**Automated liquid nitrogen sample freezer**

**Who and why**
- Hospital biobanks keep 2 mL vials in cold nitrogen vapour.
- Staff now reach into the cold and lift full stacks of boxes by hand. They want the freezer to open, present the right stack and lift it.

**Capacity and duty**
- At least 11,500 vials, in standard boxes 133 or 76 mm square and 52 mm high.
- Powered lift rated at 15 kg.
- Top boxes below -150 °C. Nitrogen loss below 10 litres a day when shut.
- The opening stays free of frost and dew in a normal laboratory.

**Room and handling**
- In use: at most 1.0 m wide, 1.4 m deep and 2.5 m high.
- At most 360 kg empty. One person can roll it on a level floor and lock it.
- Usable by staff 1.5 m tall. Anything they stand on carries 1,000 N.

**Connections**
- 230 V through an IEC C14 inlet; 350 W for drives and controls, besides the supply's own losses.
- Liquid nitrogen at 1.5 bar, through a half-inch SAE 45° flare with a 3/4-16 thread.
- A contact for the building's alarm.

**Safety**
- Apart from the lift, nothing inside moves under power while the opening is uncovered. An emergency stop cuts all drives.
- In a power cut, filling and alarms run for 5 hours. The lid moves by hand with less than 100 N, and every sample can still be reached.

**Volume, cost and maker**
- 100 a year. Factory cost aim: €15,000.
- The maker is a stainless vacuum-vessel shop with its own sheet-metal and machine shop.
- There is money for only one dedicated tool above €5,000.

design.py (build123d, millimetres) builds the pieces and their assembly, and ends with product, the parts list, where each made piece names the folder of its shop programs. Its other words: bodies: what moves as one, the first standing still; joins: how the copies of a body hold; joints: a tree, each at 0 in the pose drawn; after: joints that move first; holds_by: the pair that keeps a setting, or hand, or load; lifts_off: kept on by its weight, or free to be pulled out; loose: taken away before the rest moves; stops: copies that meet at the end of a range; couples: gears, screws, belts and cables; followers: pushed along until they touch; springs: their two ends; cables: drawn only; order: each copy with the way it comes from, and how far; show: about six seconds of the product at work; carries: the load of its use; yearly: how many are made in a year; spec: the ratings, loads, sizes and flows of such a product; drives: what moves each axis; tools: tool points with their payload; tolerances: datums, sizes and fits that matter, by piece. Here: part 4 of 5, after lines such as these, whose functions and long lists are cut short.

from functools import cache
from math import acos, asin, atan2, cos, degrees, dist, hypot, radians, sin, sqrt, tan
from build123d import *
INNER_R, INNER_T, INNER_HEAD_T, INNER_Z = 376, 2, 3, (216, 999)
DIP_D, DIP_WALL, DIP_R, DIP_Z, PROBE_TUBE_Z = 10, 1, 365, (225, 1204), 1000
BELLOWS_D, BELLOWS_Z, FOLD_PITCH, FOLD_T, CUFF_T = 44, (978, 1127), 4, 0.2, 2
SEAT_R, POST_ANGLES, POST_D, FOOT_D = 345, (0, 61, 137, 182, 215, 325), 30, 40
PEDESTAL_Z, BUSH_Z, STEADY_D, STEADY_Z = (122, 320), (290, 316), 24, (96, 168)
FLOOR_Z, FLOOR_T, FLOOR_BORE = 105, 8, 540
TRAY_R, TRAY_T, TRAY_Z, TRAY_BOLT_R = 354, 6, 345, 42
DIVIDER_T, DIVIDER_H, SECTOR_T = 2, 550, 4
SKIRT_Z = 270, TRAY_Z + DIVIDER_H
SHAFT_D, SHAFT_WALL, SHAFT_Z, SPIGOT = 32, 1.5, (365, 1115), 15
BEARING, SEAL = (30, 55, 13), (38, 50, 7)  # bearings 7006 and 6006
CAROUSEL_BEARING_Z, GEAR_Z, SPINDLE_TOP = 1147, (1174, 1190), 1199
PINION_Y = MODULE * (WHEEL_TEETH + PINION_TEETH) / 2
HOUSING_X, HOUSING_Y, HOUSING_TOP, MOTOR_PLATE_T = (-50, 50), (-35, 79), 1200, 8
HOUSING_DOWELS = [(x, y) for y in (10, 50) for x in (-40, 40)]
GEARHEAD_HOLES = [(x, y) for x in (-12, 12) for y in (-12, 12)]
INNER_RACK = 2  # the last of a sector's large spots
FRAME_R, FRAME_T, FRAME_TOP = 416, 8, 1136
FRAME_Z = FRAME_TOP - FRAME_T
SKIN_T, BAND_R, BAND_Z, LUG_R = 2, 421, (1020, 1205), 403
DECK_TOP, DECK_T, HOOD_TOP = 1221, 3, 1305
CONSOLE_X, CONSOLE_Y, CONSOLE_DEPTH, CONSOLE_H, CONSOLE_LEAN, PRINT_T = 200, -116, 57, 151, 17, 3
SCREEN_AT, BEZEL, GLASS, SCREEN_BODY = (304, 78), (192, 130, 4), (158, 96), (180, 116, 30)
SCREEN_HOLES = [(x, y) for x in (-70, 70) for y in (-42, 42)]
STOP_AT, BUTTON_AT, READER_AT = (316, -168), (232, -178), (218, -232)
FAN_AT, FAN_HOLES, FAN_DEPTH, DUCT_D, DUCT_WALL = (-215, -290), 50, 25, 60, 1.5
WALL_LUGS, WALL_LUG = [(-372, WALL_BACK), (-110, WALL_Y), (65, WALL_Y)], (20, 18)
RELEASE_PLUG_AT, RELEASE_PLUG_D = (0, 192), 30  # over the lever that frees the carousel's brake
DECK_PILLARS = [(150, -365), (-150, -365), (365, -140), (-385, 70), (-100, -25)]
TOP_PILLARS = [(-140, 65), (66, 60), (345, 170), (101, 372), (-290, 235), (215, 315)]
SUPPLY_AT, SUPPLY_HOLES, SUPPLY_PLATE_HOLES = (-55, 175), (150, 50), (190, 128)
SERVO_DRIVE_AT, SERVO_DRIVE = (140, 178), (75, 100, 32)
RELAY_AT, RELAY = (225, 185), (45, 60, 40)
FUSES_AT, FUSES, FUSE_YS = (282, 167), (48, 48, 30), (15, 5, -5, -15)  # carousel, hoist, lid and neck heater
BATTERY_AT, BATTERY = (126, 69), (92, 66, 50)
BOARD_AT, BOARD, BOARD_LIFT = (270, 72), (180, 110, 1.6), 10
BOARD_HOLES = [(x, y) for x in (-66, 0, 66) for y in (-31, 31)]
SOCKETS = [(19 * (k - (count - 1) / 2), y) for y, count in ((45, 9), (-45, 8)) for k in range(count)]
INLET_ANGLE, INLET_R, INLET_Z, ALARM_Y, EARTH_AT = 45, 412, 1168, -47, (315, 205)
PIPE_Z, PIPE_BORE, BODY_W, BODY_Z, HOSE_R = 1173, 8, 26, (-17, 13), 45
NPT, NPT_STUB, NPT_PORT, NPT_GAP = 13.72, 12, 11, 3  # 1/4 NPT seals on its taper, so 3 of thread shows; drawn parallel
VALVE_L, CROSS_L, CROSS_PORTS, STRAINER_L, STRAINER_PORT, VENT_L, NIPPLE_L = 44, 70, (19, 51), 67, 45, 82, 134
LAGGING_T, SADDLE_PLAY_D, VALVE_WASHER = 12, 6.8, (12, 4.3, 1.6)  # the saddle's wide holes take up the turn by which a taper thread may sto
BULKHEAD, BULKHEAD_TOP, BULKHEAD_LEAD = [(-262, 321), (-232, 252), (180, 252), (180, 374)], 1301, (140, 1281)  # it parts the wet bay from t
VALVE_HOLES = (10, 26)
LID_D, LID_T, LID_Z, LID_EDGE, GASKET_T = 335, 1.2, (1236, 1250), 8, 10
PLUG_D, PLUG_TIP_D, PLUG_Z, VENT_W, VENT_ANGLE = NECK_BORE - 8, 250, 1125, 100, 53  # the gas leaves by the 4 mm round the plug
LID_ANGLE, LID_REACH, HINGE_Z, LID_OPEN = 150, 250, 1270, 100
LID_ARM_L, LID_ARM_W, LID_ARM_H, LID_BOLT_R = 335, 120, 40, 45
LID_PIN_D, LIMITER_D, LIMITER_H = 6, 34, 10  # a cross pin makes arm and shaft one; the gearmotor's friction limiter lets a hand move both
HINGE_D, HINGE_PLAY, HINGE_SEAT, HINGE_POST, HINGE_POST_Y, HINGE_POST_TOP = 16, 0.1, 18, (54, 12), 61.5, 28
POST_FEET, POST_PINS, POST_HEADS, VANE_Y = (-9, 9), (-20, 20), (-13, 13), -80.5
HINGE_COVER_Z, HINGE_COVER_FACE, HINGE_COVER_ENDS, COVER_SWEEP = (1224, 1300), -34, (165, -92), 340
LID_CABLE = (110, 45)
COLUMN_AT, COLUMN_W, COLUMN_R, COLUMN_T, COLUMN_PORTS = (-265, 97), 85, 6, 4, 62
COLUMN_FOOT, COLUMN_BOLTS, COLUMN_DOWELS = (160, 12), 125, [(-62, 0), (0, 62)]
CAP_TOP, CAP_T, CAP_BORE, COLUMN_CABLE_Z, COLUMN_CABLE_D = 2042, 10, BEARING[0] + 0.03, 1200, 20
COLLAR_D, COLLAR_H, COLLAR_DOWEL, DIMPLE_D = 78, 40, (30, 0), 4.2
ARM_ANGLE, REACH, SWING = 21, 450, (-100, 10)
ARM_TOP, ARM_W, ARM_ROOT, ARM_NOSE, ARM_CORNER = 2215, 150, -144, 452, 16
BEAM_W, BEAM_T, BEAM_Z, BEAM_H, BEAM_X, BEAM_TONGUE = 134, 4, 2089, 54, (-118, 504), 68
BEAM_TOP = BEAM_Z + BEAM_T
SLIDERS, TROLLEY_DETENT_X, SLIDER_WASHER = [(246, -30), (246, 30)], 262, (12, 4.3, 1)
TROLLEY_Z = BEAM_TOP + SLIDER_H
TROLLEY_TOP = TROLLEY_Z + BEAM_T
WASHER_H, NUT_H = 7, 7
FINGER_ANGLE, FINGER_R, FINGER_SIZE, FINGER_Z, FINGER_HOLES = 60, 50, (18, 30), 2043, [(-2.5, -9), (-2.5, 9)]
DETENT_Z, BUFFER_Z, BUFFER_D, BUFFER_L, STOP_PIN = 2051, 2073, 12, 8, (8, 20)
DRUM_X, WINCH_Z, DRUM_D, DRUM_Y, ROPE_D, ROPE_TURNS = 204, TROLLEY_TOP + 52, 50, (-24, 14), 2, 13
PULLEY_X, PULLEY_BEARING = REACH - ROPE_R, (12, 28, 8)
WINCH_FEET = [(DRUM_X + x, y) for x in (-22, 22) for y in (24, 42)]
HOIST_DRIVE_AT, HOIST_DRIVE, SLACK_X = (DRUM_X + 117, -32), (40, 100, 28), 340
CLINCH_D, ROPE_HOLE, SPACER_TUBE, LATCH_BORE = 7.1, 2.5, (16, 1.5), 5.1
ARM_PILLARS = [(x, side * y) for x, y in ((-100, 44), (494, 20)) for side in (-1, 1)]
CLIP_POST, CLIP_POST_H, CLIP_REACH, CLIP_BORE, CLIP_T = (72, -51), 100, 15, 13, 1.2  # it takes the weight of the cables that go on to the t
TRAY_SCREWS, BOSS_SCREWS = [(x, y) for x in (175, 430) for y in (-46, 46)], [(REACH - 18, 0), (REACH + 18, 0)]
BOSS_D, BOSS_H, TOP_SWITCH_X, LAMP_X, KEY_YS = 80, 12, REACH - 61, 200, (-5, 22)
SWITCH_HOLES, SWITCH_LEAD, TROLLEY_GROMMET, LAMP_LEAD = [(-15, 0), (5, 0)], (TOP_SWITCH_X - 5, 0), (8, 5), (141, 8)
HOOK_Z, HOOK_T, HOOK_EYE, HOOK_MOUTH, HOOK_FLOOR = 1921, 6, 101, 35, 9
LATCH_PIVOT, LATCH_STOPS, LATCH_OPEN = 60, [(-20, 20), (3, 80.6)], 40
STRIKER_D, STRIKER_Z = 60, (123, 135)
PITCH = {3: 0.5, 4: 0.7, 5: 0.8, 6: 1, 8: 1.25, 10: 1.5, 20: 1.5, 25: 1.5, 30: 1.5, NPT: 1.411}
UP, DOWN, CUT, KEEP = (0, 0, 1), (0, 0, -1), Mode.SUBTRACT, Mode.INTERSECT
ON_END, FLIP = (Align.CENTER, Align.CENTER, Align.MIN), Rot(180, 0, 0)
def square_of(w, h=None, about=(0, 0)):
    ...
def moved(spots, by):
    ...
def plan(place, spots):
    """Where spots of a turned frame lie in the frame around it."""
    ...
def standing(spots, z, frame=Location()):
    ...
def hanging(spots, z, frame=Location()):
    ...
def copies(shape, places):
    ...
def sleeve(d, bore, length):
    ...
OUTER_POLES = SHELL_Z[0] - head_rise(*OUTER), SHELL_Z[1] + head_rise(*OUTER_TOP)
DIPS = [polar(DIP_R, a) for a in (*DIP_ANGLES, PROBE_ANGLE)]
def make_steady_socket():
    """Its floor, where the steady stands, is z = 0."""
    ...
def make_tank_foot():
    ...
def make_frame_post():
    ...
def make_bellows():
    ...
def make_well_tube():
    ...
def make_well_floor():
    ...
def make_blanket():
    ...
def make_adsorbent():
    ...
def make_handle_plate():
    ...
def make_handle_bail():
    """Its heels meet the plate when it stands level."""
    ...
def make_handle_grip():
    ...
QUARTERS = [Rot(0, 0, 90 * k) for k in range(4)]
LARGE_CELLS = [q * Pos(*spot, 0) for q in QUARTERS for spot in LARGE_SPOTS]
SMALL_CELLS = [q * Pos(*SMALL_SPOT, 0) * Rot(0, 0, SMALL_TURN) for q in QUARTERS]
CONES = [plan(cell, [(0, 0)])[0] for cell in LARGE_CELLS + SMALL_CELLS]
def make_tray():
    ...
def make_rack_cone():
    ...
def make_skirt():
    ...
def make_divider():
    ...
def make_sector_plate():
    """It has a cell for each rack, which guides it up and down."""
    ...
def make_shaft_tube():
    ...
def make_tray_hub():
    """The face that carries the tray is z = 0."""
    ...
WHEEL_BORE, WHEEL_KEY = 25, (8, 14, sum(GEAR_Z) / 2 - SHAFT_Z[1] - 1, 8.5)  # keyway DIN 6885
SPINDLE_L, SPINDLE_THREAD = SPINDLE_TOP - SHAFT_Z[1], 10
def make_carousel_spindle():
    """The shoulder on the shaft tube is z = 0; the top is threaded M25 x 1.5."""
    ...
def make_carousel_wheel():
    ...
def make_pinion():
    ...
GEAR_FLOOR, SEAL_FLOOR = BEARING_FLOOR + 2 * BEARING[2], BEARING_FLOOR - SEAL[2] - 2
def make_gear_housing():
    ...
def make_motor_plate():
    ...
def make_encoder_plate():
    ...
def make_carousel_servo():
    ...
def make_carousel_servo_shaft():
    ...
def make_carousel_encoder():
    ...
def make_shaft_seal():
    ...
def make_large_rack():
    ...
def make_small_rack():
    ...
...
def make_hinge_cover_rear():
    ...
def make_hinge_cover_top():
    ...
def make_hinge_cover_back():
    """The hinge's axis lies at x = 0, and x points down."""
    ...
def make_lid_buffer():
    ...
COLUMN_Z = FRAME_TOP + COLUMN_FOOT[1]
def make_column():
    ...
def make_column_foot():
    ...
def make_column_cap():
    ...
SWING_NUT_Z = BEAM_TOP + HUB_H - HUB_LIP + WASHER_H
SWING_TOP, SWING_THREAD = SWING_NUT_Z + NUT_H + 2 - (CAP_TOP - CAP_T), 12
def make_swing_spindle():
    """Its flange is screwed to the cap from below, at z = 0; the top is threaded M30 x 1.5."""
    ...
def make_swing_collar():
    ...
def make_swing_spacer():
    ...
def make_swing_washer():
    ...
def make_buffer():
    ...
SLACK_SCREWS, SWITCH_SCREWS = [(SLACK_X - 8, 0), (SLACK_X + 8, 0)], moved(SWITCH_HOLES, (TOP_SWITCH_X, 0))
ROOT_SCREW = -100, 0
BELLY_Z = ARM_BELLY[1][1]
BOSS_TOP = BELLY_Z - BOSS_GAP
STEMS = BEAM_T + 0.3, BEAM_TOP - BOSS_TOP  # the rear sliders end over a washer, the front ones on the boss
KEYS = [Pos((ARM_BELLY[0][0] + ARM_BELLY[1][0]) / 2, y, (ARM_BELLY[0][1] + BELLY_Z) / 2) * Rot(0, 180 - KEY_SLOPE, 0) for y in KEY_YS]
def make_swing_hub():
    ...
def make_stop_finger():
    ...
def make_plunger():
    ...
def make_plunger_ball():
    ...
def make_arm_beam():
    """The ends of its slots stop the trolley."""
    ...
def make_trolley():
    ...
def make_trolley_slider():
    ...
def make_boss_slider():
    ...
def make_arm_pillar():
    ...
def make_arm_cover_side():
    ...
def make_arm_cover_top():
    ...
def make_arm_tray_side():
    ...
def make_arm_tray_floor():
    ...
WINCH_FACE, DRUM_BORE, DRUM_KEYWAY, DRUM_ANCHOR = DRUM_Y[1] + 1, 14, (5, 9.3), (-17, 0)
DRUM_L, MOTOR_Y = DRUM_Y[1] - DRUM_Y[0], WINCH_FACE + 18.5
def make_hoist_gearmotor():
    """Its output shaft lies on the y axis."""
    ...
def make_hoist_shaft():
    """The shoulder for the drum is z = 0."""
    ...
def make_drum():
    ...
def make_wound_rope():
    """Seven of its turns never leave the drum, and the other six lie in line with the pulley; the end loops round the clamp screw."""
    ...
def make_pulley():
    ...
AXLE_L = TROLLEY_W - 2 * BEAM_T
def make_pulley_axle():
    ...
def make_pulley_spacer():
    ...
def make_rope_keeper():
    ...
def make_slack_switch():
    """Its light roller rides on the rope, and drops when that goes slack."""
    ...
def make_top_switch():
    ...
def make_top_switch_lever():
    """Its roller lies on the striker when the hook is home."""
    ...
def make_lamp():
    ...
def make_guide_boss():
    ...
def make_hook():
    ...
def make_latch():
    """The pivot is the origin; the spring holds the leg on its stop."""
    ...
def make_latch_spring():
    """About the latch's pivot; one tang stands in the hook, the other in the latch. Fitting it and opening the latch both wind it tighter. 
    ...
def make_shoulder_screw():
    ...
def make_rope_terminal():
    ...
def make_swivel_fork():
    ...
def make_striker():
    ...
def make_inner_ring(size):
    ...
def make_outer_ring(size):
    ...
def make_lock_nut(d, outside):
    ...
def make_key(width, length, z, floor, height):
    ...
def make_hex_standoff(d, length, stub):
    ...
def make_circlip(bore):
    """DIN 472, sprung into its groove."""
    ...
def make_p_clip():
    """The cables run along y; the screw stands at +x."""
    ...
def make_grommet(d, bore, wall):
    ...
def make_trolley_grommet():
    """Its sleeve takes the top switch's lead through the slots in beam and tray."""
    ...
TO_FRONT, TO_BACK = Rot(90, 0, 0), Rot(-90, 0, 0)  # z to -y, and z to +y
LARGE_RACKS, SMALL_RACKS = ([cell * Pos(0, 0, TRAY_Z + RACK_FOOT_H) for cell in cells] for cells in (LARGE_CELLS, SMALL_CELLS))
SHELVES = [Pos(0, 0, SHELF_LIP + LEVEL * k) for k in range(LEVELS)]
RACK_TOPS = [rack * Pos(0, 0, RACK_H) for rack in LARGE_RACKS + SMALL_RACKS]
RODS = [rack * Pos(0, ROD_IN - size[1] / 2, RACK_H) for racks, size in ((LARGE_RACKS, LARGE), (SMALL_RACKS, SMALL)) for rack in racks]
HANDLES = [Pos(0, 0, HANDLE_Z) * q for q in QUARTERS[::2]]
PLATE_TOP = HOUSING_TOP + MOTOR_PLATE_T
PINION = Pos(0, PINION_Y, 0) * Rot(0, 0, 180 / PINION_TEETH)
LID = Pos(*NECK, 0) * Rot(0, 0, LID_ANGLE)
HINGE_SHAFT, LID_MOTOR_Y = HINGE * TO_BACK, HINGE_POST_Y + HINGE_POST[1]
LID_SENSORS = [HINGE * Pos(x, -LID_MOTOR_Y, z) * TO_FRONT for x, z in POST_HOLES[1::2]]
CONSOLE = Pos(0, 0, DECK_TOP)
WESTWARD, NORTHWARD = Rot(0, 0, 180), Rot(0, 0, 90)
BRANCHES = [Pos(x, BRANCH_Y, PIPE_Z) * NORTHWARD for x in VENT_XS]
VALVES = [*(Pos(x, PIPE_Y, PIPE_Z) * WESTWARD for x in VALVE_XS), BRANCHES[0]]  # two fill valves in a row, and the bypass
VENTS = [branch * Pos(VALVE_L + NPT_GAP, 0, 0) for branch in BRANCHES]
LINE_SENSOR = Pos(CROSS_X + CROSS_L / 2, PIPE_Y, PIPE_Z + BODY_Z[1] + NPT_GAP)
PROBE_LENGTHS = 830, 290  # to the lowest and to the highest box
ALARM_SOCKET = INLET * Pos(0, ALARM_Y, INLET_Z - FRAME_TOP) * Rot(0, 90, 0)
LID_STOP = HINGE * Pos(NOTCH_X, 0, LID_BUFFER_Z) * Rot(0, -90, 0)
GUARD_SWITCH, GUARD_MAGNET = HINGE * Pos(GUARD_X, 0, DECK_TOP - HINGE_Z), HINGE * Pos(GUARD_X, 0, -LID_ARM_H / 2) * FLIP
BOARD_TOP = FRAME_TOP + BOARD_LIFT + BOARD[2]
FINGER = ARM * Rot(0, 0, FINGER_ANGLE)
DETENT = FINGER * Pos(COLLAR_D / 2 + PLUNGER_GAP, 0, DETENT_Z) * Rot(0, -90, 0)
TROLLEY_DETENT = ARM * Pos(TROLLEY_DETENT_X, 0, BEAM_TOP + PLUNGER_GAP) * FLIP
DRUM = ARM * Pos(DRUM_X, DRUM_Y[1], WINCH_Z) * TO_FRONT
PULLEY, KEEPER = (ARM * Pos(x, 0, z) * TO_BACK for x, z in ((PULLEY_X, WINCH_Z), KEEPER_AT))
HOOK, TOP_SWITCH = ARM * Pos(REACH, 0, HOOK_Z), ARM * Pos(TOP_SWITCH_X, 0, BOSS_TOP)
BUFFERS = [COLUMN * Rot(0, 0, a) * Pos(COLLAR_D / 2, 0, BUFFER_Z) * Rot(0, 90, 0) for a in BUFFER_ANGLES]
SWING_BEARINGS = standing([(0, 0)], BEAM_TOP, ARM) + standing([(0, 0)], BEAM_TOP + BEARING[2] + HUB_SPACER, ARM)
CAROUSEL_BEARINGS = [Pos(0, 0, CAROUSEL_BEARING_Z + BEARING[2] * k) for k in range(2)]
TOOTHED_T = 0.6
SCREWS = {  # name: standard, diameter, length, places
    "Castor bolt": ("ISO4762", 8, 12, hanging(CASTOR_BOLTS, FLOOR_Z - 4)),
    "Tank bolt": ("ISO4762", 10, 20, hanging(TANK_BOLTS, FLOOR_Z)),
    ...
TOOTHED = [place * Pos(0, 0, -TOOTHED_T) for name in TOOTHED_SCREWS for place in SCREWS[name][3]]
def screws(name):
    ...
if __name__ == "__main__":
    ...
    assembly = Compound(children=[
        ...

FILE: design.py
        Pos(0, 0, STEADY_Z[0]) * make_steady_socket(),  # Steady socket-1
        *copies(make_tank_foot(), [q * Pos(SEAT_R, 0, FLOOR_Z + FLOOR_T) for q in QUARTERS]),  # Tank foot
        *copies(make_frame_post(), [Rot(0, 0, a) * Pos(SEAT_R, 0, FRAME_Z) * FLIP for a in POST_ANGLES]),  # Frame post
        Pos(0, 0, BELLOWS_Z[0]) * make_bellows(),  # Bellows-1
        Pos(0, 0, BELLOWS_Z[0]) * make_well_tube(),  # Well tube-1
        Pos(0, 0, BELLOWS_Z[0]) * make_well_floor(),  # Well floor-1
        Pos(0, 0, OUTER_POLES[1] - 0.2) * sleeve(BELLOWS_D + 12, BELLOWS_D, FRAME_TOP - OUTER_POLES[1] + 0.2),  # Sponge ring-1
        Pos(0, 0, INNER_Z[0]) * make_blanket(),  # Insulation blanket-1
        Pos(0, 0, INNER_Z[0]) * FLIP * make_adsorbent(),  # Adsorbent pack-1
        *copies(make_handle_plate(), HANDLES),  # Handle plate
        *copies(make_handle_bail(), HANDLES),  # Handle bail
        *copies(make_handle_grip(), HANDLES),  # Handle grip
        Pos(0, 0, TRAY_Z - TRAY_T) * make_tray(),  # Tray-1
        Pos(0, 0, TRAY_Z - TRAY_T) * make_tray_hub(),  # Tray hub-1
        *copies(make_rack_cone(), standing(CONES, TRAY_Z)),  # Rack cone
        Pos(0, 0, SKIRT_Z[0]) * make_skirt(),  # Skirt-1
        *copies(make_divider(), [Pos(0, 0, TRAY_Z) * q for q in QUARTERS]),  # Divider
        Pos(0, 0, TRAY_Z + DIVIDER_H) * make_sector_plate(),  # Sector plate-1
        Pos(0, 0, SHAFT_Z[0]) * make_shaft_tube(),  # Shaft tube-1
        Pos(0, 0, SHAFT_Z[1]) * make_carousel_spindle(),  # Carousel spindle-1
        Pos(0, 0, SHAFT_Z[1]) * make_key(*WHEEL_KEY, 7),  # Wheel key-1
        Pos(0, 0, GEAR_Z[0]) * make_carousel_wheel(),  # Carousel wheel-1
        Pos(0, 0, GEAR_Z[1]) * make_lock_nut(WHEEL_BORE, 38),  # Carousel nut-1
        Pos(0, 0, SPINDLE_TOP - 3) * sleeve(6, 0, 3),  # Encoder magnet-1
        *copies(make_inner_ring(BEARING), CAROUSEL_BEARINGS),  # Carousel bearing inner
        *copies(make_outer_ring(BEARING), CAROUSEL_BEARINGS),  # Carousel bearing outer
        Pos(0, 0, FRAME_TOP + SEAL_FLOOR) * make_shaft_seal(),  # Shaft seal-1
        Pos(0, 0, FRAME_TOP) * make_gear_housing(),  # Gear housing-1
        Pos(0, 0, HOUSING_TOP) * make_motor_plate(),  # Motor plate-1
        Pos(0, 0, HOUSING_TOP) * make_encoder_plate(),  # Encoder plate-1
        *copies(sleeve(5, 0, 16), standing(HOUSING_DOWELS, HOUSING_TOP - 9)),  # Housing dowel
        Pos(0, PINION_Y, PLATE_TOP) * make_carousel_servo(),  # Carousel servo-1
        PINION * Pos(0, 0, PLATE_TOP) * make_carousel_servo_shaft(),  # Carousel servo shaft-1
        PINION * Pos(0, 0, GEAR_Z[0]) * make_pinion(),  # Pinion-1
        Pos(0, 0, PLATE_TOP) * make_carousel_encoder(),  # Carousel encoder-1
        *copies(make_large_rack(), LARGE_RACKS),  # Large rack
        *copies(make_small_rack(), SMALL_RACKS),  # Small rack
        *copies(make_large_shelf(), [rack * place for rack in LARGE_RACKS for place in SHELVES]),  # Large shelf
        *copies(make_small_shelf(), [rack * place for rack in SMALL_RACKS for place in SHELVES]),  # Small shelf
        *copies(make_large_rack_top(), RACK_TOPS[:len(LARGE_RACKS)]),  # Large rack top
        *copies(make_small_rack_top(), RACK_TOPS[len(LARGE_RACKS):]),  # Small rack top

        *copies(make_large_rack_foot(), [cell * Pos(0, 0, TRAY_Z) for cell in LARGE_CELLS]),  # Large rack foot
        *copies(make_small_rack_foot(), [cell * Pos(0, 0, TRAY_Z) for cell in SMALL_CELLS]),  # Small rack foot
        *copies(make_rack_handle(), RACK_TOPS),  # Rack handle
        *copies(make_retaining_rod(), RODS),  # Retaining rod
        *copies(make_cryobox(), [LARGE_RACKS[INNER_RACK] * place * Pos(0, 3, 0) for place in SHELVES]),  # Cryobox
        Pos(0, 0, FRAME_Z) * make_deck_frame(),  # Deck frame-1
        *copies(make_deck_pillar(), standing(DECK_PILLARS, FRAME_TOP)),  # Deck pillar
        *copies(make_top_pillar(), standing(TOP_PILLARS, FRAME_TOP)),  # Top pillar
        Pos(0, 0, BAND_Z[0]) * make_band(),  # Band-1
        *copies(make_band_lug(), [Pos(0, 0, FRAME_TOP) * Rot(0, 0, 60 * k) for k in range(6)]),  # Band lug
        CONSOLE * make_rim(),  # Rim-1
        Pos(0, 0, DECK_TOP - DECK_T) * make_deck(),  # Deck-1
        CONSOLE * make_hood_wall(),  # Hood wall-1
        *copies(make_wall_lug(), standing(WALL_LUGS, DECK_TOP)),  # Wall lug
        Pos(0, 0, HOOD_TOP - SKIN_T) * make_top_cover(),  # Top cover-1
        Pos(*RELEASE_PLUG_AT, HOOD_TOP) * make_grommet(RELEASE_PLUG_D, 0, SKIN_T),  # Release plug-1
        CONSOLE * make_console(),  # Console-1
        CONSOLE * SCREEN * Pos(0, 0, -CONSOLE_DEPTH) * make_console_back(),  # Console back-1
        CONSOLE * make_console_cheek(),  # Console cheek-1
        CONSOLE * make_console_shoulder(),  # Console shoulder-1
        *copies(make_hex_standoff(4, SCREEN_STANDOFF, 6), hanging(SCREEN_HOLES, -SCREEN_BODY[2], CONSOLE * SCREEN)),  # Screen standoff
        CONSOLE * SCREEN * make_screen(),  # Screen-1
        CONSOLE * SCREEN * make_screen_glass(),  # Screen glass-1
        Pos(*STOP_AT, DECK_TOP) * make_stop_button(),  # Emergency stop-1
        Pos(*STOP_AT, DECK_TOP) * make_stop_cap(),  # Emergency stop cap-1
        Pos(*STOP_AT, DECK_TOP - DECK_T) * FLIP * make_panel_nut(22),  # Emergency stop nut-1
        Pos(*BUTTON_AT, DECK_TOP) * make_button(19, 25),  # Lid button-1
        Pos(*BUTTON_AT, DECK_TOP) * make_button_cap(19),  # Lid button cap-1
        Pos(*BUTTON_AT, DECK_TOP - DECK_T) * FLIP * make_panel_nut(19),  # Lid button nut-1
        Pos(*READER_AT, DECK_TOP) * make_card_reader(),  # Card reader-1
        Pos(*FAN_AT, DECK_TOP) * make_fan(),  # Fog fan-1
        Pos(*FAN_AT, DECK_TOP) * make_fan_grille(),  # Fan grille-1
        Pos(*FAN_AT, FRAME_Z) * make_fog_duct(),  # Fog duct-1
        CONSOLE * make_hatch(),  # Hatch-1
        CONSOLE * SCREEN * Pos(*SCREEN_LEAD, -CONSOLE_DEPTH) * FLIP * make_grommet(20, 15, SKIN_T),  # Console grommet-1
        *copies(sleeve(10, 5.3, TOOTHED_T), TOOTHED),  # Toothed washer
        *copies(make_grommet(12, 8, DECK_T), standing(plan(HINGE, [LID_CABLE]), DECK_TOP)),  # Deck grommet
        Pos(*SUPPLY_AT, FRAME_TOP) * make_supply_plate(),  # Supply plate-1
        Pos(*SUPPLY_AT, FRAME_TOP + SKIN_T) * make_power_supply(),  # Power supply-1
        Pos(*SERVO_DRIVE_AT, FRAME_TOP) * make_module(SERVO_DRIVE),  # Servo drive-1
        Pos(*RELAY_AT, FRAME_TOP) * make_module(RELAY),  # Safety relay-1
        Pos(*FUSES_AT, FRAME_TOP) * make_fuse_block(),  # Fuse block-1
        Pos(*BATTERY_AT, FRAME_TOP) * make_module(BATTERY),  # Backup battery-1
        *copies(make_hex_standoff(3, BOARD_LIFT, 6), standing(moved(BOARD_HOLES, BOARD_AT), FRAME_TOP)),  # Board standoff
        Pos(*BOARD_AT, FRAME_TOP + BOARD_LIFT) * make_controller_board(),  # Controller board-1
        *copies(make_board_plug(), standing(moved(SOCKETS, BOARD_AT), BOARD_TOP)),  # Board plug
        INLET * make_inlet_panel(),  # Inlet panel-1
        INLET * Pos(0, 0, INLET_Z - FRAME_TOP) * Rot(0, 90, 90) * make_mains_inlet(),  # Mains inlet-1
        ALARM_SOCKET * make_alarm_socket(),  # Alarm socket-1
        ALARM_SOCKET * Pos(0, 0, -SKIN_T) * FLIP * make_panel_nut(12),  # Alarm socket nut-1
        Pos(*EARTH_AT, FRAME_TOP) * make_earth_lug(),  # Earth lug-1
        Pos(*EARTH_AT, FRAME_TOP + 1) * sleeve(8, 4.3, 0.5),  # Earth washer-1
        Pos(0, 0, FRAME_TOP) * make_bulkhead(),  # Bulkhead-1
        Pos(BULKHEAD_LEAD[0], BULKHEAD[1][1] - SKIN_T / 2, BULKHEAD_LEAD[1]) * TO_FRONT * make_grommet(20, 15, SKIN_T),  # Bulkhead grommet-1
        Pos(SADDLE_X[0], PIPE_Y, FRAME_TOP) * make_valve_saddle(),  # Valve saddle-1
        *copies(sleeve(*VALVE_WASHER), hanging(VALVE_SCREWS, FRAME_TOP)),  # Valve washer
        *copies(make_solenoid_valve(), VALVES),  # Solenoid valve
        *copies(make_valve_coil(), VALVES),  # Valve coil
        Pos(PIPE_X + HALF_BODY, PIPE_Y, PIPE_Z) * WESTWARD * make_fill_elbow(),  # Fill elbow-1
        Pos(*DIPS[0], DIP_Z[1]) * make_fill_hose(),  # Fill hose-1
        Pos(CROSS_X, PIPE_Y, PIPE_Z) * make_pipe_cross(),  # Pipe cross-1
        Pos(STRAINER_X, PIPE_Y, PIPE_Z) * make_strainer(),  # Strainer-1
        Pos(0, PIPE_Y, PIPE_Z) * make_valve_lagging(),  # Valve lagging-1
        LINE_SENSOR * make_line_sensor(),  # Line sensor-1
        Pos(TEE_X, PIPE_Y, PIPE_Z) * WESTWARD * make_relief_tee(),  # Relief tee-1
        *copies(make_relief_valve(), BRANCHES[1:]),  # Relief valve
        *copies(make_vent_elbow(), VENTS),  # Vent elbow
        VENTS[0] * Pos(VENT_L, 0, BODY_Z[0] - NPT_GAP) * FLIP * make_muffler(),  # Muffler-1
        Pos(NIPPLE_X, BRANCH_Y, PIPE_Z) * TO_BACK * make_inlet_nipple(),  # Inlet nipple-1
        Pos(*DIPS[1], DIP_Z[1]) * make_tube_sensor(),  # Level sensor-1
        Pos(*DIPS[2], DIP_Z[1]) * make_tube_sensor(PROBE_LENGTHS[0]),  # Temperature probe-1
        Pos(*DIPS[3], DIP_Z[1]) * make_tube_sensor(PROBE_LENGTHS[1]),  # Top probe-1
        LID * Pos(0, 0, LID_Z[0]) * make_lid_cover(),  # Lid cover-1
        LID * Pos(0, 0, LID_Z[0]) * make_lid_plug(),  # Lid plug-1
        LID * Pos(0, 0, LID_Z[0] - GASKET_T) * Rot(0, 0, VENT_ANGLE) * make_lid_gasket(),  # Lid gasket-1
        HINGE * make_lid_arm(),  # Lid arm-1
        HINGE_SHAFT * make_hinge_shaft(),  # Hinge shaft-1
        HINGE_SHAFT * make_key(*LID_KEY, 5),  # Hinge key-1
        HINGE * Pos(0, 0, -LID_ARM_H / 2) * sleeve(LID_PIN_D, 0, LID_ARM_H),  # Lid pin-1
        GUARD_SWITCH * make_guard_block(),  # Lid safety switch-1
        GUARD_MAGNET * make_guard_block(),  # Lid magnet-1
        *copies(make_hinge_post(), [HINGE * Pos(0, y, 0) for y in POST_YS]),  # Hinge post
        *copies(sleeve(6, 0, 20), standing(POST_DOWELS, FRAME_Z)),  # Post dowel
        *copies(make_hinge_bush(), [HINGE * turn * Pos(0, 0, HINGE_POST_Y) for turn in (TO_BACK, TO_FRONT)]),  # Hinge bush
        HINGE * Pos(0, VANE_Y, 0) * TO_FRONT * Rot(0, 0, LID_OPEN / 2 - 90) * make_lid_vane(),  # Lid vane-1
        *copies(make_lid_sensor(), LID_SENSORS),  # Lid sensor
        HINGE * Pos(0, LID_MOTOR_Y, 0) * make_lid_gearmotor(),  # Lid gearmotor-1
        HINGE_SHAFT * Pos(0, 0, LID_MOTOR_Y) * make_lid_gearmotor_output(),  # Lid gearmotor output-1
        Pos(0, 0, HINGE_COVER_Z[0]) * make_hinge_cover_side(),  # Hinge cover side-1
        Pos(0, 0, HINGE_COVER_Z[0]) * make_hinge_cover_rear(),  # Hinge cover rear-1
        Pos(0, 0, HINGE_COVER_Z[1] - SKIN_T) * make_hinge_cover_top(),  # Hinge cover top-1
        HINGE * Pos(NOTCH_X, 0, 0) * Rot(0, 90, 0) * make_hinge_cover_back(),  # Hinge cover back-1
        LID_STOP * make_lid_buffer(),  # Lid buffer-1
        COLUMN * Pos(0, 0, FRAME_TOP) * make_column_foot(),  # Column foot-1
        *copies(sleeve(6, 0, 20), standing(COLUMN_DOWELS, FRAME_Z, COLUMN)),  # Column dowel
        *copies(make_nut(10, 16, 8.4), hanging(square_of(COLUMN_BOLTS), FRAME_Z, COLUMN)),  # Column nut
        COLUMN * Pos(0, 0, COLUMN_Z) * make_column(),  # Column-1
        COLUMN * Pos(COLUMN_W / 2, 0, COLUMN_CABLE_Z) * Rot(0, 90, 0) * make_grommet(COLUMN_CABLE_D, 15, COLUMN_T),  # Column grommet-1
        COLUMN * CONSOLE * make_column_collar(),  # Column collar-1
        COLUMN * Pos(0, 0, CAP_TOP - CAP_T) * make_column_cap(),  # Column cap-1
        COLUMN * Pos(*COLLAR_DOWEL, CAP_TOP - CAP_T) * sleeve(8, 0, 20),  # Collar dowel-1
        COLUMN * Pos(0, 0, CAP_TOP - CAP_T) * make_swing_spindle(),  # Swing spindle-1
        COLUMN * Pos(0, 0, CAP_TOP) * make_swing_collar(),  # Swing collar-1
        *copies(sleeve(STOP_PIN[0], 0, STOP_PIN[1]), [place * Pos(0, 0, BUFFER_L - STOP_PIN[1]) for place in BUFFERS]),  # Stop pin
        *copies(make_buffer(), BUFFERS),  # Swing buffer
        *copies(make_inner_ring(BEARING), SWING_BEARINGS),  # Swing bearing inner
        *copies(make_outer_ring(BEARING), SWING_BEARINGS),  # Swing bearing outer
        COLUMN * Pos(0, 0, BEAM_TOP + BEARING[2]) * make_swing_spacer(),  # Swing spacer-1
        COLUMN * Pos(0, 0, SWING_NUT_Z - WASHER_H) * make_swing_washer(),  # Swing washer-1
        COLUMN * Pos(0, 0, SWING_NUT_Z) * make_lock_nut(BEARING[0], 45),  # Swing nut-1
        ARM * Pos(0, 0, BEAM_TOP) * make_swing_hub(),  # Swing hub-1
        ARM * Pos(0, 0, BEAM_Z) * make_arm_beam(),  # Arm beam-1
        FINGER * Pos(FINGER_R, 0, FINGER_Z) * make_stop_finger(),  # Stop finger-1
        DETENT * make_plunger(),  # Ball plunger-1
        DETENT * make_plunger_ball(),  # Plunger ball-1
        *copies(make_arm_pillar(), standing(ARM_PILLARS, BEAM_TOP, ARM)),  # Arm pillar
        ARM * Pos(*CLIP_POST, BEAM_TOP) * make_hex_standoff(4, CLIP_POST_H, 6),  # Clip post-1
        ARM * Pos(*CLIP_POST, BEAM_TOP + CLIP_POST_H) * Rot(0, 0, -90) * Pos(-CLIP_REACH, 0, 0) * make_p_clip(),  # Cable clip-1
        *copies(sleeve(CLINCH_D, 4, 8), hanging(TRAY_SCREWS, BEAM_TOP, ARM)),  # Clinch standoff
        *copies(make_hex_standoff(4, 30, 6), hanging([ROOT_SCREW], BEAM_Z, ARM)),  # Root standoff
        ARM * make_arm_cover_side(),  # Arm cover side-1
        ARM * Pos(0, 0, ARM_TOP - SKIN_T) * make_arm_cover_top(),  # Arm cover top-1
        ARM * make_arm_tray_side(),  # Arm tray side-1
        ARM * make_arm_tray_floor(),  # Arm tray floor-1
        *copies(make_button(12, 10), [ARM * key for key in KEYS]),  # Hoist button
        ARM * KEYS[0] * make_button_cap(12),  # Up button cap-1
        ARM * KEYS[1] * make_button_cap(12),  # Down button cap-1
        *copies(make_panel_nut(12), [ARM * key * Pos(0, 0, -SKIN_T) * FLIP * Rot(0, 0, 30) for key in KEYS]),  # Hoist button nut
        ARM * Pos(LAMP_X, 0, BELLY_Z) * make_lamp(),  # Work lamp-1
        TOP_SWITCH * make_top_switch(),  # Top switch-1
        TOP_SWITCH * make_top_switch_lever(),  # Top switch lever-1
        ARM * Pos(0, 0, TROLLEY_Z) * make_trolley(),  # Trolley-1
        *copies(make_trolley_slider(), standing(SLIDERS, BEAM_TOP, ARM)),  # Trolley slider
        *copies(make_boss_slider(), standing(BOSS_SCREWS, BEAM_TOP, ARM)),  # Boss slider
        *copies(sleeve(*SLIDER_WASHER), hanging(SLIDERS, BEAM_TOP - STEMS[0], ARM)),  # Slider washer
        TROLLEY_DETENT * make_plunger(),  # Trolley plunger-1
        TROLLEY_DETENT * make_plunger_ball(),  # Trolley plunger ball-1
        ARM * Pos(TROLLEY_DETENT_X, 0, TROLLEY_TOP) * make_nut(10, 16, 5),  # Plunger nut-1
        *copies(make_hex_standoff(3, TROLLEY_Z - BOSS_TOP, 6), [place * Rot(0, 0, 90) for place in hanging(SWITCH_SCREWS, TROLLEY_Z, ARM)]),  # Switch standoff
        ARM * Pos(*SWITCH_LEAD, TROLLEY_TOP) * make_trolley_grommet(),  # Trolley grommet-1
        KEEPER * Pos(0, 0, -AXLE_L / 2) * make_rope_keeper(),  # Rope keeper-1
        ARM * Pos(REACH, 0, BOSS_TOP) * make_guide_boss(),  # Guide boss-1
        ARM * Pos(DRUM_X, 0, WINCH_Z) * make_hoist_gearmotor(),  # Hoist gearmotor-1
        DRUM * make_hoist_shaft(),  # Hoist gearmotor shaft-1
        DRUM * make_drum(),  # Drum-1
        DRUM * Pos(0, 0, DRUM_L) * sleeve(18, 6.4, 1.6),  # Drum washer-1
        DRUM * make_wound_rope(),  # Wound rope-1
        DRUM * Pos(*DRUM_ANCHOR, DRUM_L + ROPE_D) * sleeve(9, 4.3, 0.8),  # Rope washer-1
        ARM * Pos(*HOIST_DRIVE_AT, TROLLEY_TOP) * Rot(0, 0, 90) * make_module(HOIST_DRIVE),  # Hoist drive-1
        ARM * Pos(SLACK_X, 0, TROLLEY_TOP) * make_slack_switch(),  # Slack rope switch-1
        PULLEY * make_pulley(),  # Pulley-1
        PULLEY * Pos(0, 0, -PULLEY_BEARING[2] / 2) * make_inner_ring(PULLEY_BEARING),  # Pulley bearing inner-1
        PULLEY * Pos(0, 0, -PULLEY_BEARING[2] / 2) * make_outer_ring(PULLEY_BEARING),  # Pulley bearing outer-1
        PULLEY * Pos(0, 0, PULLEY_BEARING[2] / 2) * make_circlip(PULLEY_BEARING[1] - 0.04),  # Pulley circlip-1
        PULLEY * Pos(0, 0, -AXLE_L / 2) * make_pulley_axle(),  # Pulley axle-1
        PULLEY * Pos(0, 0, PULLEY_BEARING[2] / 2) * make_pulley_spacer(),  # Pulley spacer-1
        HOOK * make_rope_terminal(),  # Rope terminal-1
        HOOK * make_swivel_fork(),  # Swivel fork-1
        HOOK * Pos(0, 0, STRIKER_Z[0]) * make_striker(),  # Striker-1
        HOOK * make_hook(),  # Hook-1
        HOOK * Pos(0, -HOOK_T / 2 - 0.1, LATCH_PIVOT) * make_latch(),  # Latch-1
        HOOK * Pos(0, 0, LATCH_PIVOT) * make_latch_spring(),  # Latch spring-1
        HOOK * Pos(0, -HOOK_T / 2, LATCH_PIVOT) * TO_FRONT * make_shoulder_screw(),  # Latch pivot-1
        *screws("Castor bolt"),  # Castor bolt
        *screws("Tank bolt"),  # Tank bolt
        *screws("Tray screw"),  # Tray screw
        *screws("Frame bolt"),  # Frame bolt
        *screws("Pillar screw"),  # Pillar screw
        *screws("Hinge post screw"),  # Hinge post screw
        *screws("Supply screw"),  # Supply screw
        *screws("Valve screw"),  # Valve screw
        *screws("Saddle screw"),  # Saddle screw
        *screws("Panel screw"),  # Panel screw
        *screws("Module screw"),  # Module screw
        *screws("Earth screw"),  # Earth screw
        *screws("Board screw"),  # Board screw
        *screws("Housing bolt"),  # Housing bolt
        *screws("Gearhead screw"),  # Gearhead screw
        *screws("Pinion set screw"),  # Pinion set screw
        *screws("Encoder screw"),  # Encoder screw
        *screws("Band screw"),  # Band screw
        *screws("Deck screw"),  # Deck screw
        *screws("Top screw"),  # Top screw
        *screws("Fan screw"),  # Fan screw
        *screws("Shoulder screw"),  # Shoulder screw
        *screws("Screen screw"),  # Screen screw
        *screws("Lid screw"),  # Lid screw
        *screws("Safety switch screw"),  # Safety switch screw
        *screws("Lid magnet screw"),  # Lid magnet screw
        *screws("Buffer screw"),  # Buffer screw
        *screws("Vane screw"),  # Vane screw
        *screws("Lid sensor screw"),  # Lid sensor screw
        *screws("Lid motor screw"),  # Lid motor screw
        *screws("Hinge cover screw"),  # Hinge cover screw
        *screws("Column bolt"),  # Column bolt
        *screws("Column screw"),  # Column screw
        *screws("Spindle screw"),  # Spindle screw
        *screws("Hub screw"),  # Hub screw
        *screws("Finger screw"),  # Finger screw
        *screws("Winch screw"),  # Winch screw
        *screws("Drum screw"),  # Drum screw
        *screws("Rope clamp screw"),  # Rope clamp screw
        *screws("Axle screw"),  # Axle screw
        *screws("Keeper screw"),  # Keeper screw
        *screws("Clip screw"),  # Clip screw
        *screws("Beam screw"),  # Beam screw
        *screws("Slack switch screw"),  # Slack switch screw
        *screws("Slider screw"),  # Slider screw
        *screws("Hoist drive screw"),  # Hoist drive screw
        *screws("Switch screw"),  # Switch screw
        *screws("Arm tray screw"),  # Arm tray screw
        *screws("Boss screw"),  # Boss screw
        *screws("Arm cover screw"),  # Arm cover screw
        *screws("Hook pin"),  # Hook pin
        *screws("Latch stop"),  # Latch stop
    ])


# ---------------------------------------------------------------- the product: pieces
STAINLESS, SHEET_ALU, ALU, STEEL = "stainless steel 304", "aluminium 5052-H32", "aluminium 6061-T6", "mild steel S235"
PALE, GREY, BLACK, BRUSHED = "#e3e4e6 paint", "#b9bcc0 paint", "#1b1b1d paint", "stainless steel"
MADE = {  # material and finish: names
    (STEEL, BLACK): ["Base band", "Base floor", "Front ledge", "Rear ledge"],
    (STAINLESS, BRUSHED): [
        "Right step side", "Left step side", "Upper tread", "Lower tread", "Step foot", "Outer shell", "Outer bottom head", "Outer top head", "Inner shell", "Inner bottom head",
        "Inner top head", "Inner neck", "Outer neck", "Neck ring", "Dip tube", "Vacuum port", "Pedestal", "Steady socket", "Tank foot", "Frame post", "Tray hub", "Shaft tube",
        "Carousel spindle", "Large rack", "Small rack", "Large shelf", "Small shelf", "Large rack top", "Small rack top", "Rack handle", "Retaining rod", "Deck frame", "Inlet panel", "Lid cover", "Lid vane",
        "Dip bracket", "Swing spindle", "Swing spacer", "Swing washer", "Pulley axle", "Hook", "Latch", "Neck flare", "Neck collar", "Probe tube", "Well tube", "Well floor", "Large rack foot", "Small rack foot", "Bulkhead"],
    ("stainless spring steel 301", BRUSHED): ["Latch spring"],
    ("stainless steel 420", BRUSHED): ["Hinge shaft", "Swing collar"],
    (SHEET_ALU, "aluminium"): ["Tray", "Skirt", "Divider", "Sector plate", "Supply plate", "Arm beam", "Trolley"],
    (SHEET_ALU, PALE): ["Band", "Band lug", "Rim", "Deck", "Hood wall", "Wall lug", "Console", "Console back", "Console cheek", "Hinge cover side", "Hinge cover rear", "Hinge cover top",
                        "Hinge cover back", "Fan grille", "Hatch", "Column collar", "Arm cover side", "Arm cover top", "Arm tray side", "Arm tray floor"],
    (SHEET_ALU, GREY): ["Top cover"],
    (ALU, "aluminium"): ["Gear housing", "Motor plate", "Encoder plate", "Fog duct", "Deck pillar", "Top pillar", "Rack cone", "Hinge post", "Column foot", "Swing hub", "Arm pillar", "Drum", "Pulley spacer", "Rope keeper"],
    (ALU, PALE): ["Lid arm", "Column cap"],
    (ALU, BLACK): ["Stop finger"],
    ("aluminium 6063-T6", PALE): ["Column"],
    ("steel C45", "blackened steel"): ["Carousel wheel", "Pinion"],
    ("PA12", PALE): ["Console shoulder"],
    ("acetal (POM)", "white plastic"): ["Guide boss", "Pulley", "Striker", "Trolley slider", "Boss slider"],
    ("PTFE", "white plastic"): ["Guide bush"],
    ("phenolic laminate", "brown plastic"): ["Steady", "Valve saddle"],
    ("foam", "#d8d8d2 plastic"): ["Lid plug"],  # rigid, with closed cells
    ("foam", "black rubber"): ["Lid gasket"],
    ("rubber EPDM", "black rubber"): ["Tread strip"],
    ("FR4", "green plastic"): ["Controller board"],
}


def thread(d, start, end, male=False):
    return {"male": male, "d": d, "pitch": PITCH[d], "from": list(start), "to": list(end)}


def taps(d, spots, z0, z1):
    return [thread(d, (x, y, z0), (x, y, z1)) for x, y in spots]


def stub(d, z0, z1):
    return thread(d, (0, 0, z0), (0, 0, z1), male=True)


def port_thread(mouth, way):
    return thread(NPT, mouth, tuple(Vector(mouth) + Vector(way) * NPT_PORT))


PIPE_STUB, END_PORT = thread(NPT, (0, 0, 0), (-NPT_STUB, 0, 0), male=True), port_thread((VALVE_L, 0, 0), WEST)
BODY_TAPS = taps(4, [(x, 0) for x in VALVE_HOLES], BODY_Z[0], -6)


def unit(bought, *parts):
    """The parts of one bought unit: name, material, finish, grams and threads."""
    return {name: {"bought": bought, "material": material, "finish": finish, "grams": grams, **({"threads": threads} if threads else {})} for name, material, finish, grams, *threads in parts}


def bearing(name, bought, grams):
    return unit(bought, (f"{name} inner", "bearing steel 100Cr6", "steel", 0.35 * grams), (f"{name} outer", "bearing steel 100Cr6", "steel", 0.65 * grams))


DARK, AXIS = "black plastic", [(0, 0)]
PIECES = {
    **{name: {"folder": name.lower().replace(" ", "_"), "material": material, "finish": finish} for (material, finish), names in MADE.items() for name in names},
    # Screws are A2-70. Those in the lid, arm, hook and drives, and the plunger, go in with thread locker; the taper pipe threads take PTFE tape, and are turned on until they are tight and in line.
    **{name: {"bought": f"{kind} {'' if kind == 'TAPPING' else 'M'}{d}x{length}", "material": STAINLESS, "finish": BRUSHED} for name, (kind, d, length, _) in SCREWS.items()},
    **unit("swivel plate castor 75 mm, 250 kg, polyamide wheel", ("Castor plate", STEEL, BLACK, 330), ("Castor fork", STEEL, BLACK, 340), ("Castor wheel", "PA6", DARK, 170)),
    **unit("fixed plate castor 75 mm with wheel brake and long pedal, 250 kg, polyamide wheel", ("Brake castor fork", STEEL, BLACK, 750), ("Brake castor wheel", "PA6", DARK, 170)),
    **unit("EPDM edge channel 7 x 8 for 3 mm sheet, grey, cut to length", ("Step shoe", "rubber EPDM", "#b9bcc0 rubber", 6)),
    **unit("EPDM edge channel 7 x 14 for 3 mm sheet, black, cut to length", ("Wing trim", "rubber EPDM", "black rubber", 8)),
    **unit("weld-on chest handle 136 x 72, stainless, with blackened grip tube", ("Handle plate", STAINLESS, BRUSHED, 220), ("Handle bail", STAINLESS, BRUSHED, 90), ("Handle grip", STAINLESS, "blackened steel", 60)),
    **unit("vacuum seal-off and relief plug M20 x 1.5, stainless", ("Relief plug", STAINLESS, BRUSHED, 85, stub(20, 0, -11))),
    **unit("formed stainless bellows 40 x 52 x 149, 30 folds of 0.2, 2 mm weld ends", ("Bellows", STAINLESS, BRUSHED, 160)),
    **unit("formed stainless bellows 14 x 21 x 122, 24 folds of 0.2, weld ends for 18 and 10 mm", ("Dip bellows", STAINLESS, BRUSHED, 46)),
    "Plug seal": {"bought": "ORING 24x2.5", "material": "rubber FKM"},
    **unit("self-regulating silicone strip heater 24 V 10 W with thermostat and thermal fuse, 870 x 25, self-adhesive", ("Neck heater", "silicone", "#8a3b2a rubber", 45)),
    **unit("bore circlip DIN 472 30 x 1.2, stainless", ("Bush circlip", "stainless spring steel 301", BRUSHED, 2)),
    **unit("bore circlip DIN 472 28 x 1.2, groove 29.4 x 1.3", ("Pulley circlip", "spring steel", "blackened steel", 1.8)),
    **unit("closed-cell silicone sponge ring 56 x 44 x 18", ("Sponge ring", "foam", "#8a3b2a rubber", 4)),  # drawn squeezed by 29%
    **unit("multilayer insulation, 40 layers of foil and glass paper", ("Insulation blanket", "glass fibre felt", "aluminium", 4200)),  # one solid for all layers
    **unit("molecular sieve pack 5A, 250 g", ("Adsorbent pack", "fabric", "#c9b99a plastic", 250)),
    **unit("parallel key DIN 6885 A 8 x 7 x 14", ("Wheel key", "steel C45", "steel", 5)),
    **unit("parallel key DIN 6885 A 5 x 5 x 28", ("Hinge key", "steel C45", "steel", 5.3)),
    **unit("self-locking bearing nut KM5, M25 x 1.5", ("Carousel nut", "steel C45", "steel", 30, *taps(25, AXIS, 0, NUT_H))),
    **unit("self-locking bearing nut KM6, M30 x 1.5", ("Swing nut", "steel C45", "steel", 43, *taps(30, AXIS, 0, NUT_H))),

    **bearing("Carousel bearing", "angular-contact ball bearing 7006, 30 x 55 x 13, sealed", 115),
    **bearing("Swing bearing", "deep-groove ball bearing 6006-2RS, 30 x 55 x 13", 115),
    "Pulley bearing inner": {"bought": "BEARING 6001"},
    "Pulley bearing outer": {"bought": "BEARING 6001"},
    "Encoder magnet": {"bought": "MAGNET 6x3"},  # magnetised across its diameter
    "Column nut": {"bought": "ISO4032 M10", "material": STAINLESS, "finish": BRUSHED},
    "Rope washer": {"bought": "ISO7089 M4"},
    "Housing dowel": {"bought": "ISO2338 5x16"},
    "Collar dowel": {"bought": "ISO2338 8x20"},
    "Column dowel": {"bought": "ISO2338 6x20"},
    "Post dowel": {"bought": "ISO2338 6x20"},
    "Step pin": {"bought": "ISO2338 6x30", "material": STAINLESS, "finish": BRUSHED},
    "Lid pin": {"bought": "ISO2338 6x40", "material": STAINLESS, "finish": BRUSHED},
    **unit("thick washer DIN 7349 M4", ("Valve washer", STAINLESS, BRUSHED, 1.2)),
    "Clinch standoff": {"bought": "STANDOFF M4x8"},
    **unit("spring-loaded PTFE lip seal 38 x 50 x 7", ("Shaft seal", "PTFE", "white plastic", 9)),
    **unit("servo motor 24 V 100 W with hand-release brake, encoder and right-angle planetary gearbox 50:1",
           ("Carousel servo", ALU, BLACK, 1650, *taps(4, GEARHEAD_HOLES, 0, 9)), ("Carousel servo shaft", "steel C45", "steel", 50)),
    **unit("absolute magnetic angle sensor 5 V, 12 bit", ("Carousel encoder", "PA6", DARK, 12)),
    "Cryobox": {"bought": "cryobox 133 x 133 x 52 with 100 vials", "material": "PC", "finish": "#4f86c6 plastic", "grams": 400, "prop": True},
    **unit("touch panel 7 inch, 24 V 6 W", ("Screen", ALU, "#cfd1d4 paint", 560, *taps(4, SCREEN_HOLES, -SCREEN_BODY[2], 8 - SCREEN_BODY[2])), ("Screen glass", "glass", "#3c3f44 plastic", 55)),
    **unit("emergency stop button 22 mm, two break contacts, 24 V", ("Emergency stop", "PA6", "#c9cacc plastic", 45), ("Emergency stop cap", "PA6", "#c0281e plastic", 8), ("Emergency stop nut", "PA6", DARK, 2)),
    **unit("push button 19 mm, 24 V", ("Lid button", STAINLESS, BRUSHED, 22), ("Lid button cap", STAINLESS, BRUSHED, 4), ("Lid button nut", STAINLESS, BRUSHED, 3)),
    **unit("short push button 12 mm, 24 V", ("Hoist button", STAINLESS, BRUSHED, 6), ("Up button cap", "PA6", "#2f9e4f plastic", 1), ("Down button cap", "PA6", "#c0281e plastic", 1), ("Hoist button nut", STAINLESS, BRUSHED, 1)),
    **unit("RFID card reader 5 V 0.5 W, self-adhesive", ("Card reader", "ABS", "#c4c6c9 plastic", 18)),
    **unit("fan 24 V 2 W, 60 x 60 x 25, with M4 inserts", ("Fog fan", "PBT-GF30", DARK, 60, *taps(4, square_of(FAN_HOLES), 0, -10))),
    **unit("rubber sleeved grommet 8 x 5, 20 long", ("Trolley grommet", "rubber", "black rubber", 0.9)),
    **unit("rubber grommet 12 x 8", ("Deck grommet", "rubber", "black rubber", 1)),
    **unit("rubber grommet 20 x 15", ("Column grommet", "rubber", "black rubber", 2)),
    **unit("rubber grommet 20 x 15, for 2 mm sheet", ("Console grommet", "rubber", "black rubber", 2)),
    **unit("rubber grommet 20 x 15, for 2 mm stainless sheet", ("Bulkhead grommet", "rubber", "black rubber", 2)),
    **unit("rubber blanking grommet 30, for 2 mm sheet", ("Release plug", "rubber", "#b9bcc0 rubber", 4)),
    **unit("nylon P-clip 13 mm, 10 wide, M4, black", ("Cable clip", "PA6", DARK, 1.1)),
    **unit("hex standoff M4 x 100, male and female", ("Clip post", "brass C360", "brass", 30, stub(4, 0, -6), *taps(4, AXIS, CLIP_POST_H, CLIP_POST_H - 10))),
    **unit("toothed lock washer DIN 6798 A M5", ("Toothed washer", "stainless spring steel 301", BRUSHED, 0.3)),
    **unit("enclosed power supply 24 V 350 W, 14.6 A, 215 x 115 x 30", ("Power supply", SHEET_ALU, "aluminium", 760, *taps(4, square_of(*SUPPLY_HOLES), 0, 5))),
    **unit("servo drive 24 V 15 A peak, RS-485, with brake output and two-channel safe torque off", ("Servo drive", SHEET_ALU, BLACK, 260)),
    **unit("safety relay 24 V, two channels, contacts 16 A", ("Safety relay", "PA6", "#e0b81e plastic", 140)),
    **unit("fuse block 32 V 30 A, four ways, three of them bridged, with blade fuses of 10, 7.5, 2 and 1 A", ("Fuse block", "PA6", DARK, 75)),
    **unit("DC back-up module 24 V 5 A, 2.5 Ah lithium-ion pack with charger, protection circuit, thermistor and mains-failure contact", ("Backup battery", "ABS", DARK, 450)),
    **unit("M12 panel socket, 3 ways, 24 V 1 A", ("Alarm socket", "brass C360", "nickel", 14), ("Alarm socket nut", "brass C360", "nickel", 2)),
    **unit("DC motor drive 24 V 10 A peak, RS-485, with brake output, encoder and switch inputs", ("Hoist drive", SHEET_ALU, BLACK, 140)),
    **unit("hex standoff M3 x 10, male and female", ("Board standoff", "brass C360", "brass", 2, stub(3, 0, -6), *taps(3, AXIS, BOARD_LIFT, 2.5))),
    **unit("hex standoff M3 x 16, male and female", ("Switch standoff", "brass C360", "brass", 3, stub(3, 0, -6), *taps(3, AXIS, TROLLEY_Z - BOSS_TOP, TROLLEY_Z - BOSS_TOP - 7.5))),
    **unit("hex standoff M4 x 25, male and female", ("Screen standoff", "brass C360", "brass", 7, stub(4, 0, -6), *taps(4, AXIS, SCREEN_STANDOFF, SCREEN_STANDOFF - 10))),
    **unit("hex standoff M4 x 30, male and female", ("Root standoff", "brass C360", "brass", 9, stub(4, 0, -6), *taps(4, AXIS, 30, 20))),
    **unit("keyed terminal plug and header, 4 ways, 3.5 mm, 8 A", ("Board plug", "PA6", "#3f9a55 plastic", 4)),
    **unit("switched and fused IEC C14 mains inlet, 230 V 10 A, snap-in", ("Mains inlet", "PA6", DARK, 28)),
    **unit("ring terminal M4 for the earth wire", ("Earth lug", "copper", "tin", 2)),
    **unit("toothed lock washer DIN 6798 A M4", ("Earth washer", "spring steel", "zinc steel", 0.15)),
    **unit("cryogenic solenoid valve 1/4 NPT, normally closed, 24 V 10 W", ("Solenoid valve", "brass C360", "brass", 240, PIPE_STUB, END_PORT, *BODY_TAPS), ("Valve coil", "PA6", DARK, 130)),
    **unit("elbow, 1/4 NPT to 10 mm tube end", ("Fill elbow", "brass C360", "brass", 150, PIPE_STUB)),
    **unit("corrugated stainless cryogenic hose DN8, 210 long, with 10 mm compression ends", ("Fill hose", STAINLESS, BRUSHED, 120)),
    **unit("manifold block, five ports 1/4 NPT", ("Pipe cross", "brass C360", "brass", 365, *[port_thread(*mouth) for mouth in CROSS_MOUTHS])),
    **unit("street tee 1/4 NPT", ("Relief tee", "brass C360", "brass", 160, PIPE_STUB, *[port_thread(*mouth) for mouth in TEE_MOUTHS])),
    **unit("angle strainer 1/4 NPT, 100 mesh", ("Strainer", "brass C360", "brass", 300, PIPE_STUB, port_thread((STRAINER_PORT, HALF_BODY, 0), (0, -1, 0)), *BODY_TAPS)),
    **unit("cryogenic relief valve 1/4 NPT with pipe-away outlet, 3.5 bar", ("Relief valve", "brass C360", "brass", 110, PIPE_STUB, END_PORT)),
    **unit("pipe nipple 1/4 NPT with elbow", ("Vent elbow", "brass C360", "brass", 130, PIPE_STUB, port_thread((VENT_L, 0, BODY_Z[0]), UP))),
    **unit("pipe nipple 1/4 NPT with 1/2 inch SAE flare adapter", ("Inlet nipple", "brass C360", "brass", 160, stub(NPT, 0, -NPT_STUB))),
    **unit("sintered bronze muffler 1/4 NPT", ("Muffler", "sintered bronze", "brass", 35, stub(NPT, 0, -NPT_STUB))),
    **unit("screw-in Pt1000 temperature sensor 1/4 NPT, 24 V, 4 to 20 mA", ("Line sensor", STAINLESS, BRUSHED, 110, stub(NPT, 0, -NPT_STUB))),
    **unit("cryogenic closed-cell foam tape, wound 12 thick", ("Valve lagging", "foam", "black rubber", 22)),
    **unit("differential pressure level sensor 24 V, 4 to 20 mA, with 10 mm compression fitting", ("Level sensor", STAINLESS, BRUSHED, 140)),
    **unit("Pt1000 temperature probe 4 x 830, 24 V, 4 to 20 mA, with 10 mm compression fitting", ("Temperature probe", STAINLESS, BRUSHED, 190)),
    **unit("Pt1000 temperature probe 4 x 290, 24 V, 4 to 20 mA, with 10 mm compression fitting", ("Top probe", STAINLESS, BRUSHED, 160)),
    **unit("rubber stop buffer 20 x 25, one M6 tapped hole", ("Lid buffer", "rubber", "black rubber", 14, *taps(6, AXIS, 0, 8))),
    **unit("flanged polymer plain bearing 16 x 18 x 12", ("Hinge bush", "acetal (POM)", "#55585c plastic", 1.3)),
    **unit("flat inductive limit sensor 24 V", ("Lid sensor", "PBT-GF30", "#e0b81e plastic", 8)),
    **unit("coded magnetic safety switch 24 V, two channels, 26 x 36 x 13, on within 5 and off beyond 15", ("Lid safety switch", "PBT-GF30", "#b9bcc0 plastic", 25)),
    **unit("coded magnet for the safety switch, 26 x 36 x 13", ("Lid magnet", "PBT-GF30", "#b9bcc0 plastic", 20)),
    **unit("self-locking worm gearmotor 24 V 20 W, 1000:1, 25 N m at stall, hollow shaft 14, whose friction torque limiter slips at 16 N m",
           ("Lid gearmotor", "aluminium A380", "aluminium", 940), ("Lid gearmotor output", "steel C45", "steel", 140)),
    **unit("hardened dowel pin 8 m6 x 20, steel, ISO 8734", ("Stop pin", "bearing steel 100Cr6", "steel", 7.9)),
    **unit("polyurethane sleeve 8 x 12 x 8, 90 Shore A", ("Swing buffer", "TPU", "black rubber", 0.6)),
    **unit("ball plunger M10 x 23, socket, steel, heavy spring, 66 to 104 N", ("Ball plunger", STEEL, "steel", 10.8, stub(10, 0, -23)), ("Plunger ball", "bearing steel 100Cr6", "steel", 0.9)),
    **unit("ball plunger M10 x 23, socket, stainless, acetal ball, 20 to 40 N", ("Trolley plunger", STAINLESS, BRUSHED, 10.8, stub(10, 0, -23)), ("Trolley plunger ball", "acetal (POM)", "white plastic", 0.2)),
    "Plunger nut": {"bought": "ISO4035 M10", "material": STAINLESS, "finish": BRUSHED},
    **unit("large washer ISO 7093 M4, 4.3 x 12 x 1", ("Slider washer", STAINLESS, BRUSHED, 0.8)),
    **unit("LED work lamp 24 V 3 W, self-adhesive", ("Work lamp", "PC", "white plastic", 25)),
    **unit("roller lever limit switch 24 V, 40 x 40 x 12", ("Top switch", "PA6", DARK, 30), ("Top switch lever", STAINLESS, BRUSHED, 1)),
    **unit("slack rope switch 24 V with a 15 g roller arm", ("Slack rope switch", "PA6", DARK, 55, *taps(4, moved(SLACK_SCREWS, (-SLACK_X, 0)), 0, 10))),
    **unit("DC servo motor 24 V 60 W with power-off brake, encoder and worm gearbox 100:1, whose friction torque limiter slips at 6.5 N m",
           ("Hoist gearmotor", "aluminium A380", "#55585c paint", 1500, *taps(5, moved(WINCH_FEET, (-DRUM_X, 0)), TROLLEY_TOP - WINCH_Z, TROLLEY_TOP - WINCH_Z + 10)),
           ("Hoist gearmotor shaft", "steel C45", "steel", 120, *taps(6, AXIS, DRUM_L - 0.5, DRUM_L - 18))),
    "Drum washer": {"bought": "ISO7093 M6"},
    **unit("stainless wire rope 7 x 19, 2 mm, wound on its drum", ("Wound rope", STAINLESS, BRUSHED, 35)),
    **unit("swaged swivel fork terminal for 2 mm rope, 3 kN", ("Rope terminal", STAINLESS, BRUSHED, 11),
           ("Swivel fork", STAINLESS, BRUSHED, 34, thread(5, (0, HOOK_T / 2, HOOK_EYE), (0, 8, HOOK_EYE)))),
    **unit("shoulder screw 5 x 12, M4", ("Latch pivot", STAINLESS, BRUSHED, 3.8, stub(4, 0, -6))),
}
PIECES["Carousel spindle"]["threads"] = [stub(WHEEL_BORE, SPINDLE_L, SPINDLE_L - SPINDLE_THREAD)]
PIECES["Swing spindle"]["threads"] = [stub(BEARING[0], SWING_TOP, SWING_TOP - SWING_THREAD)]
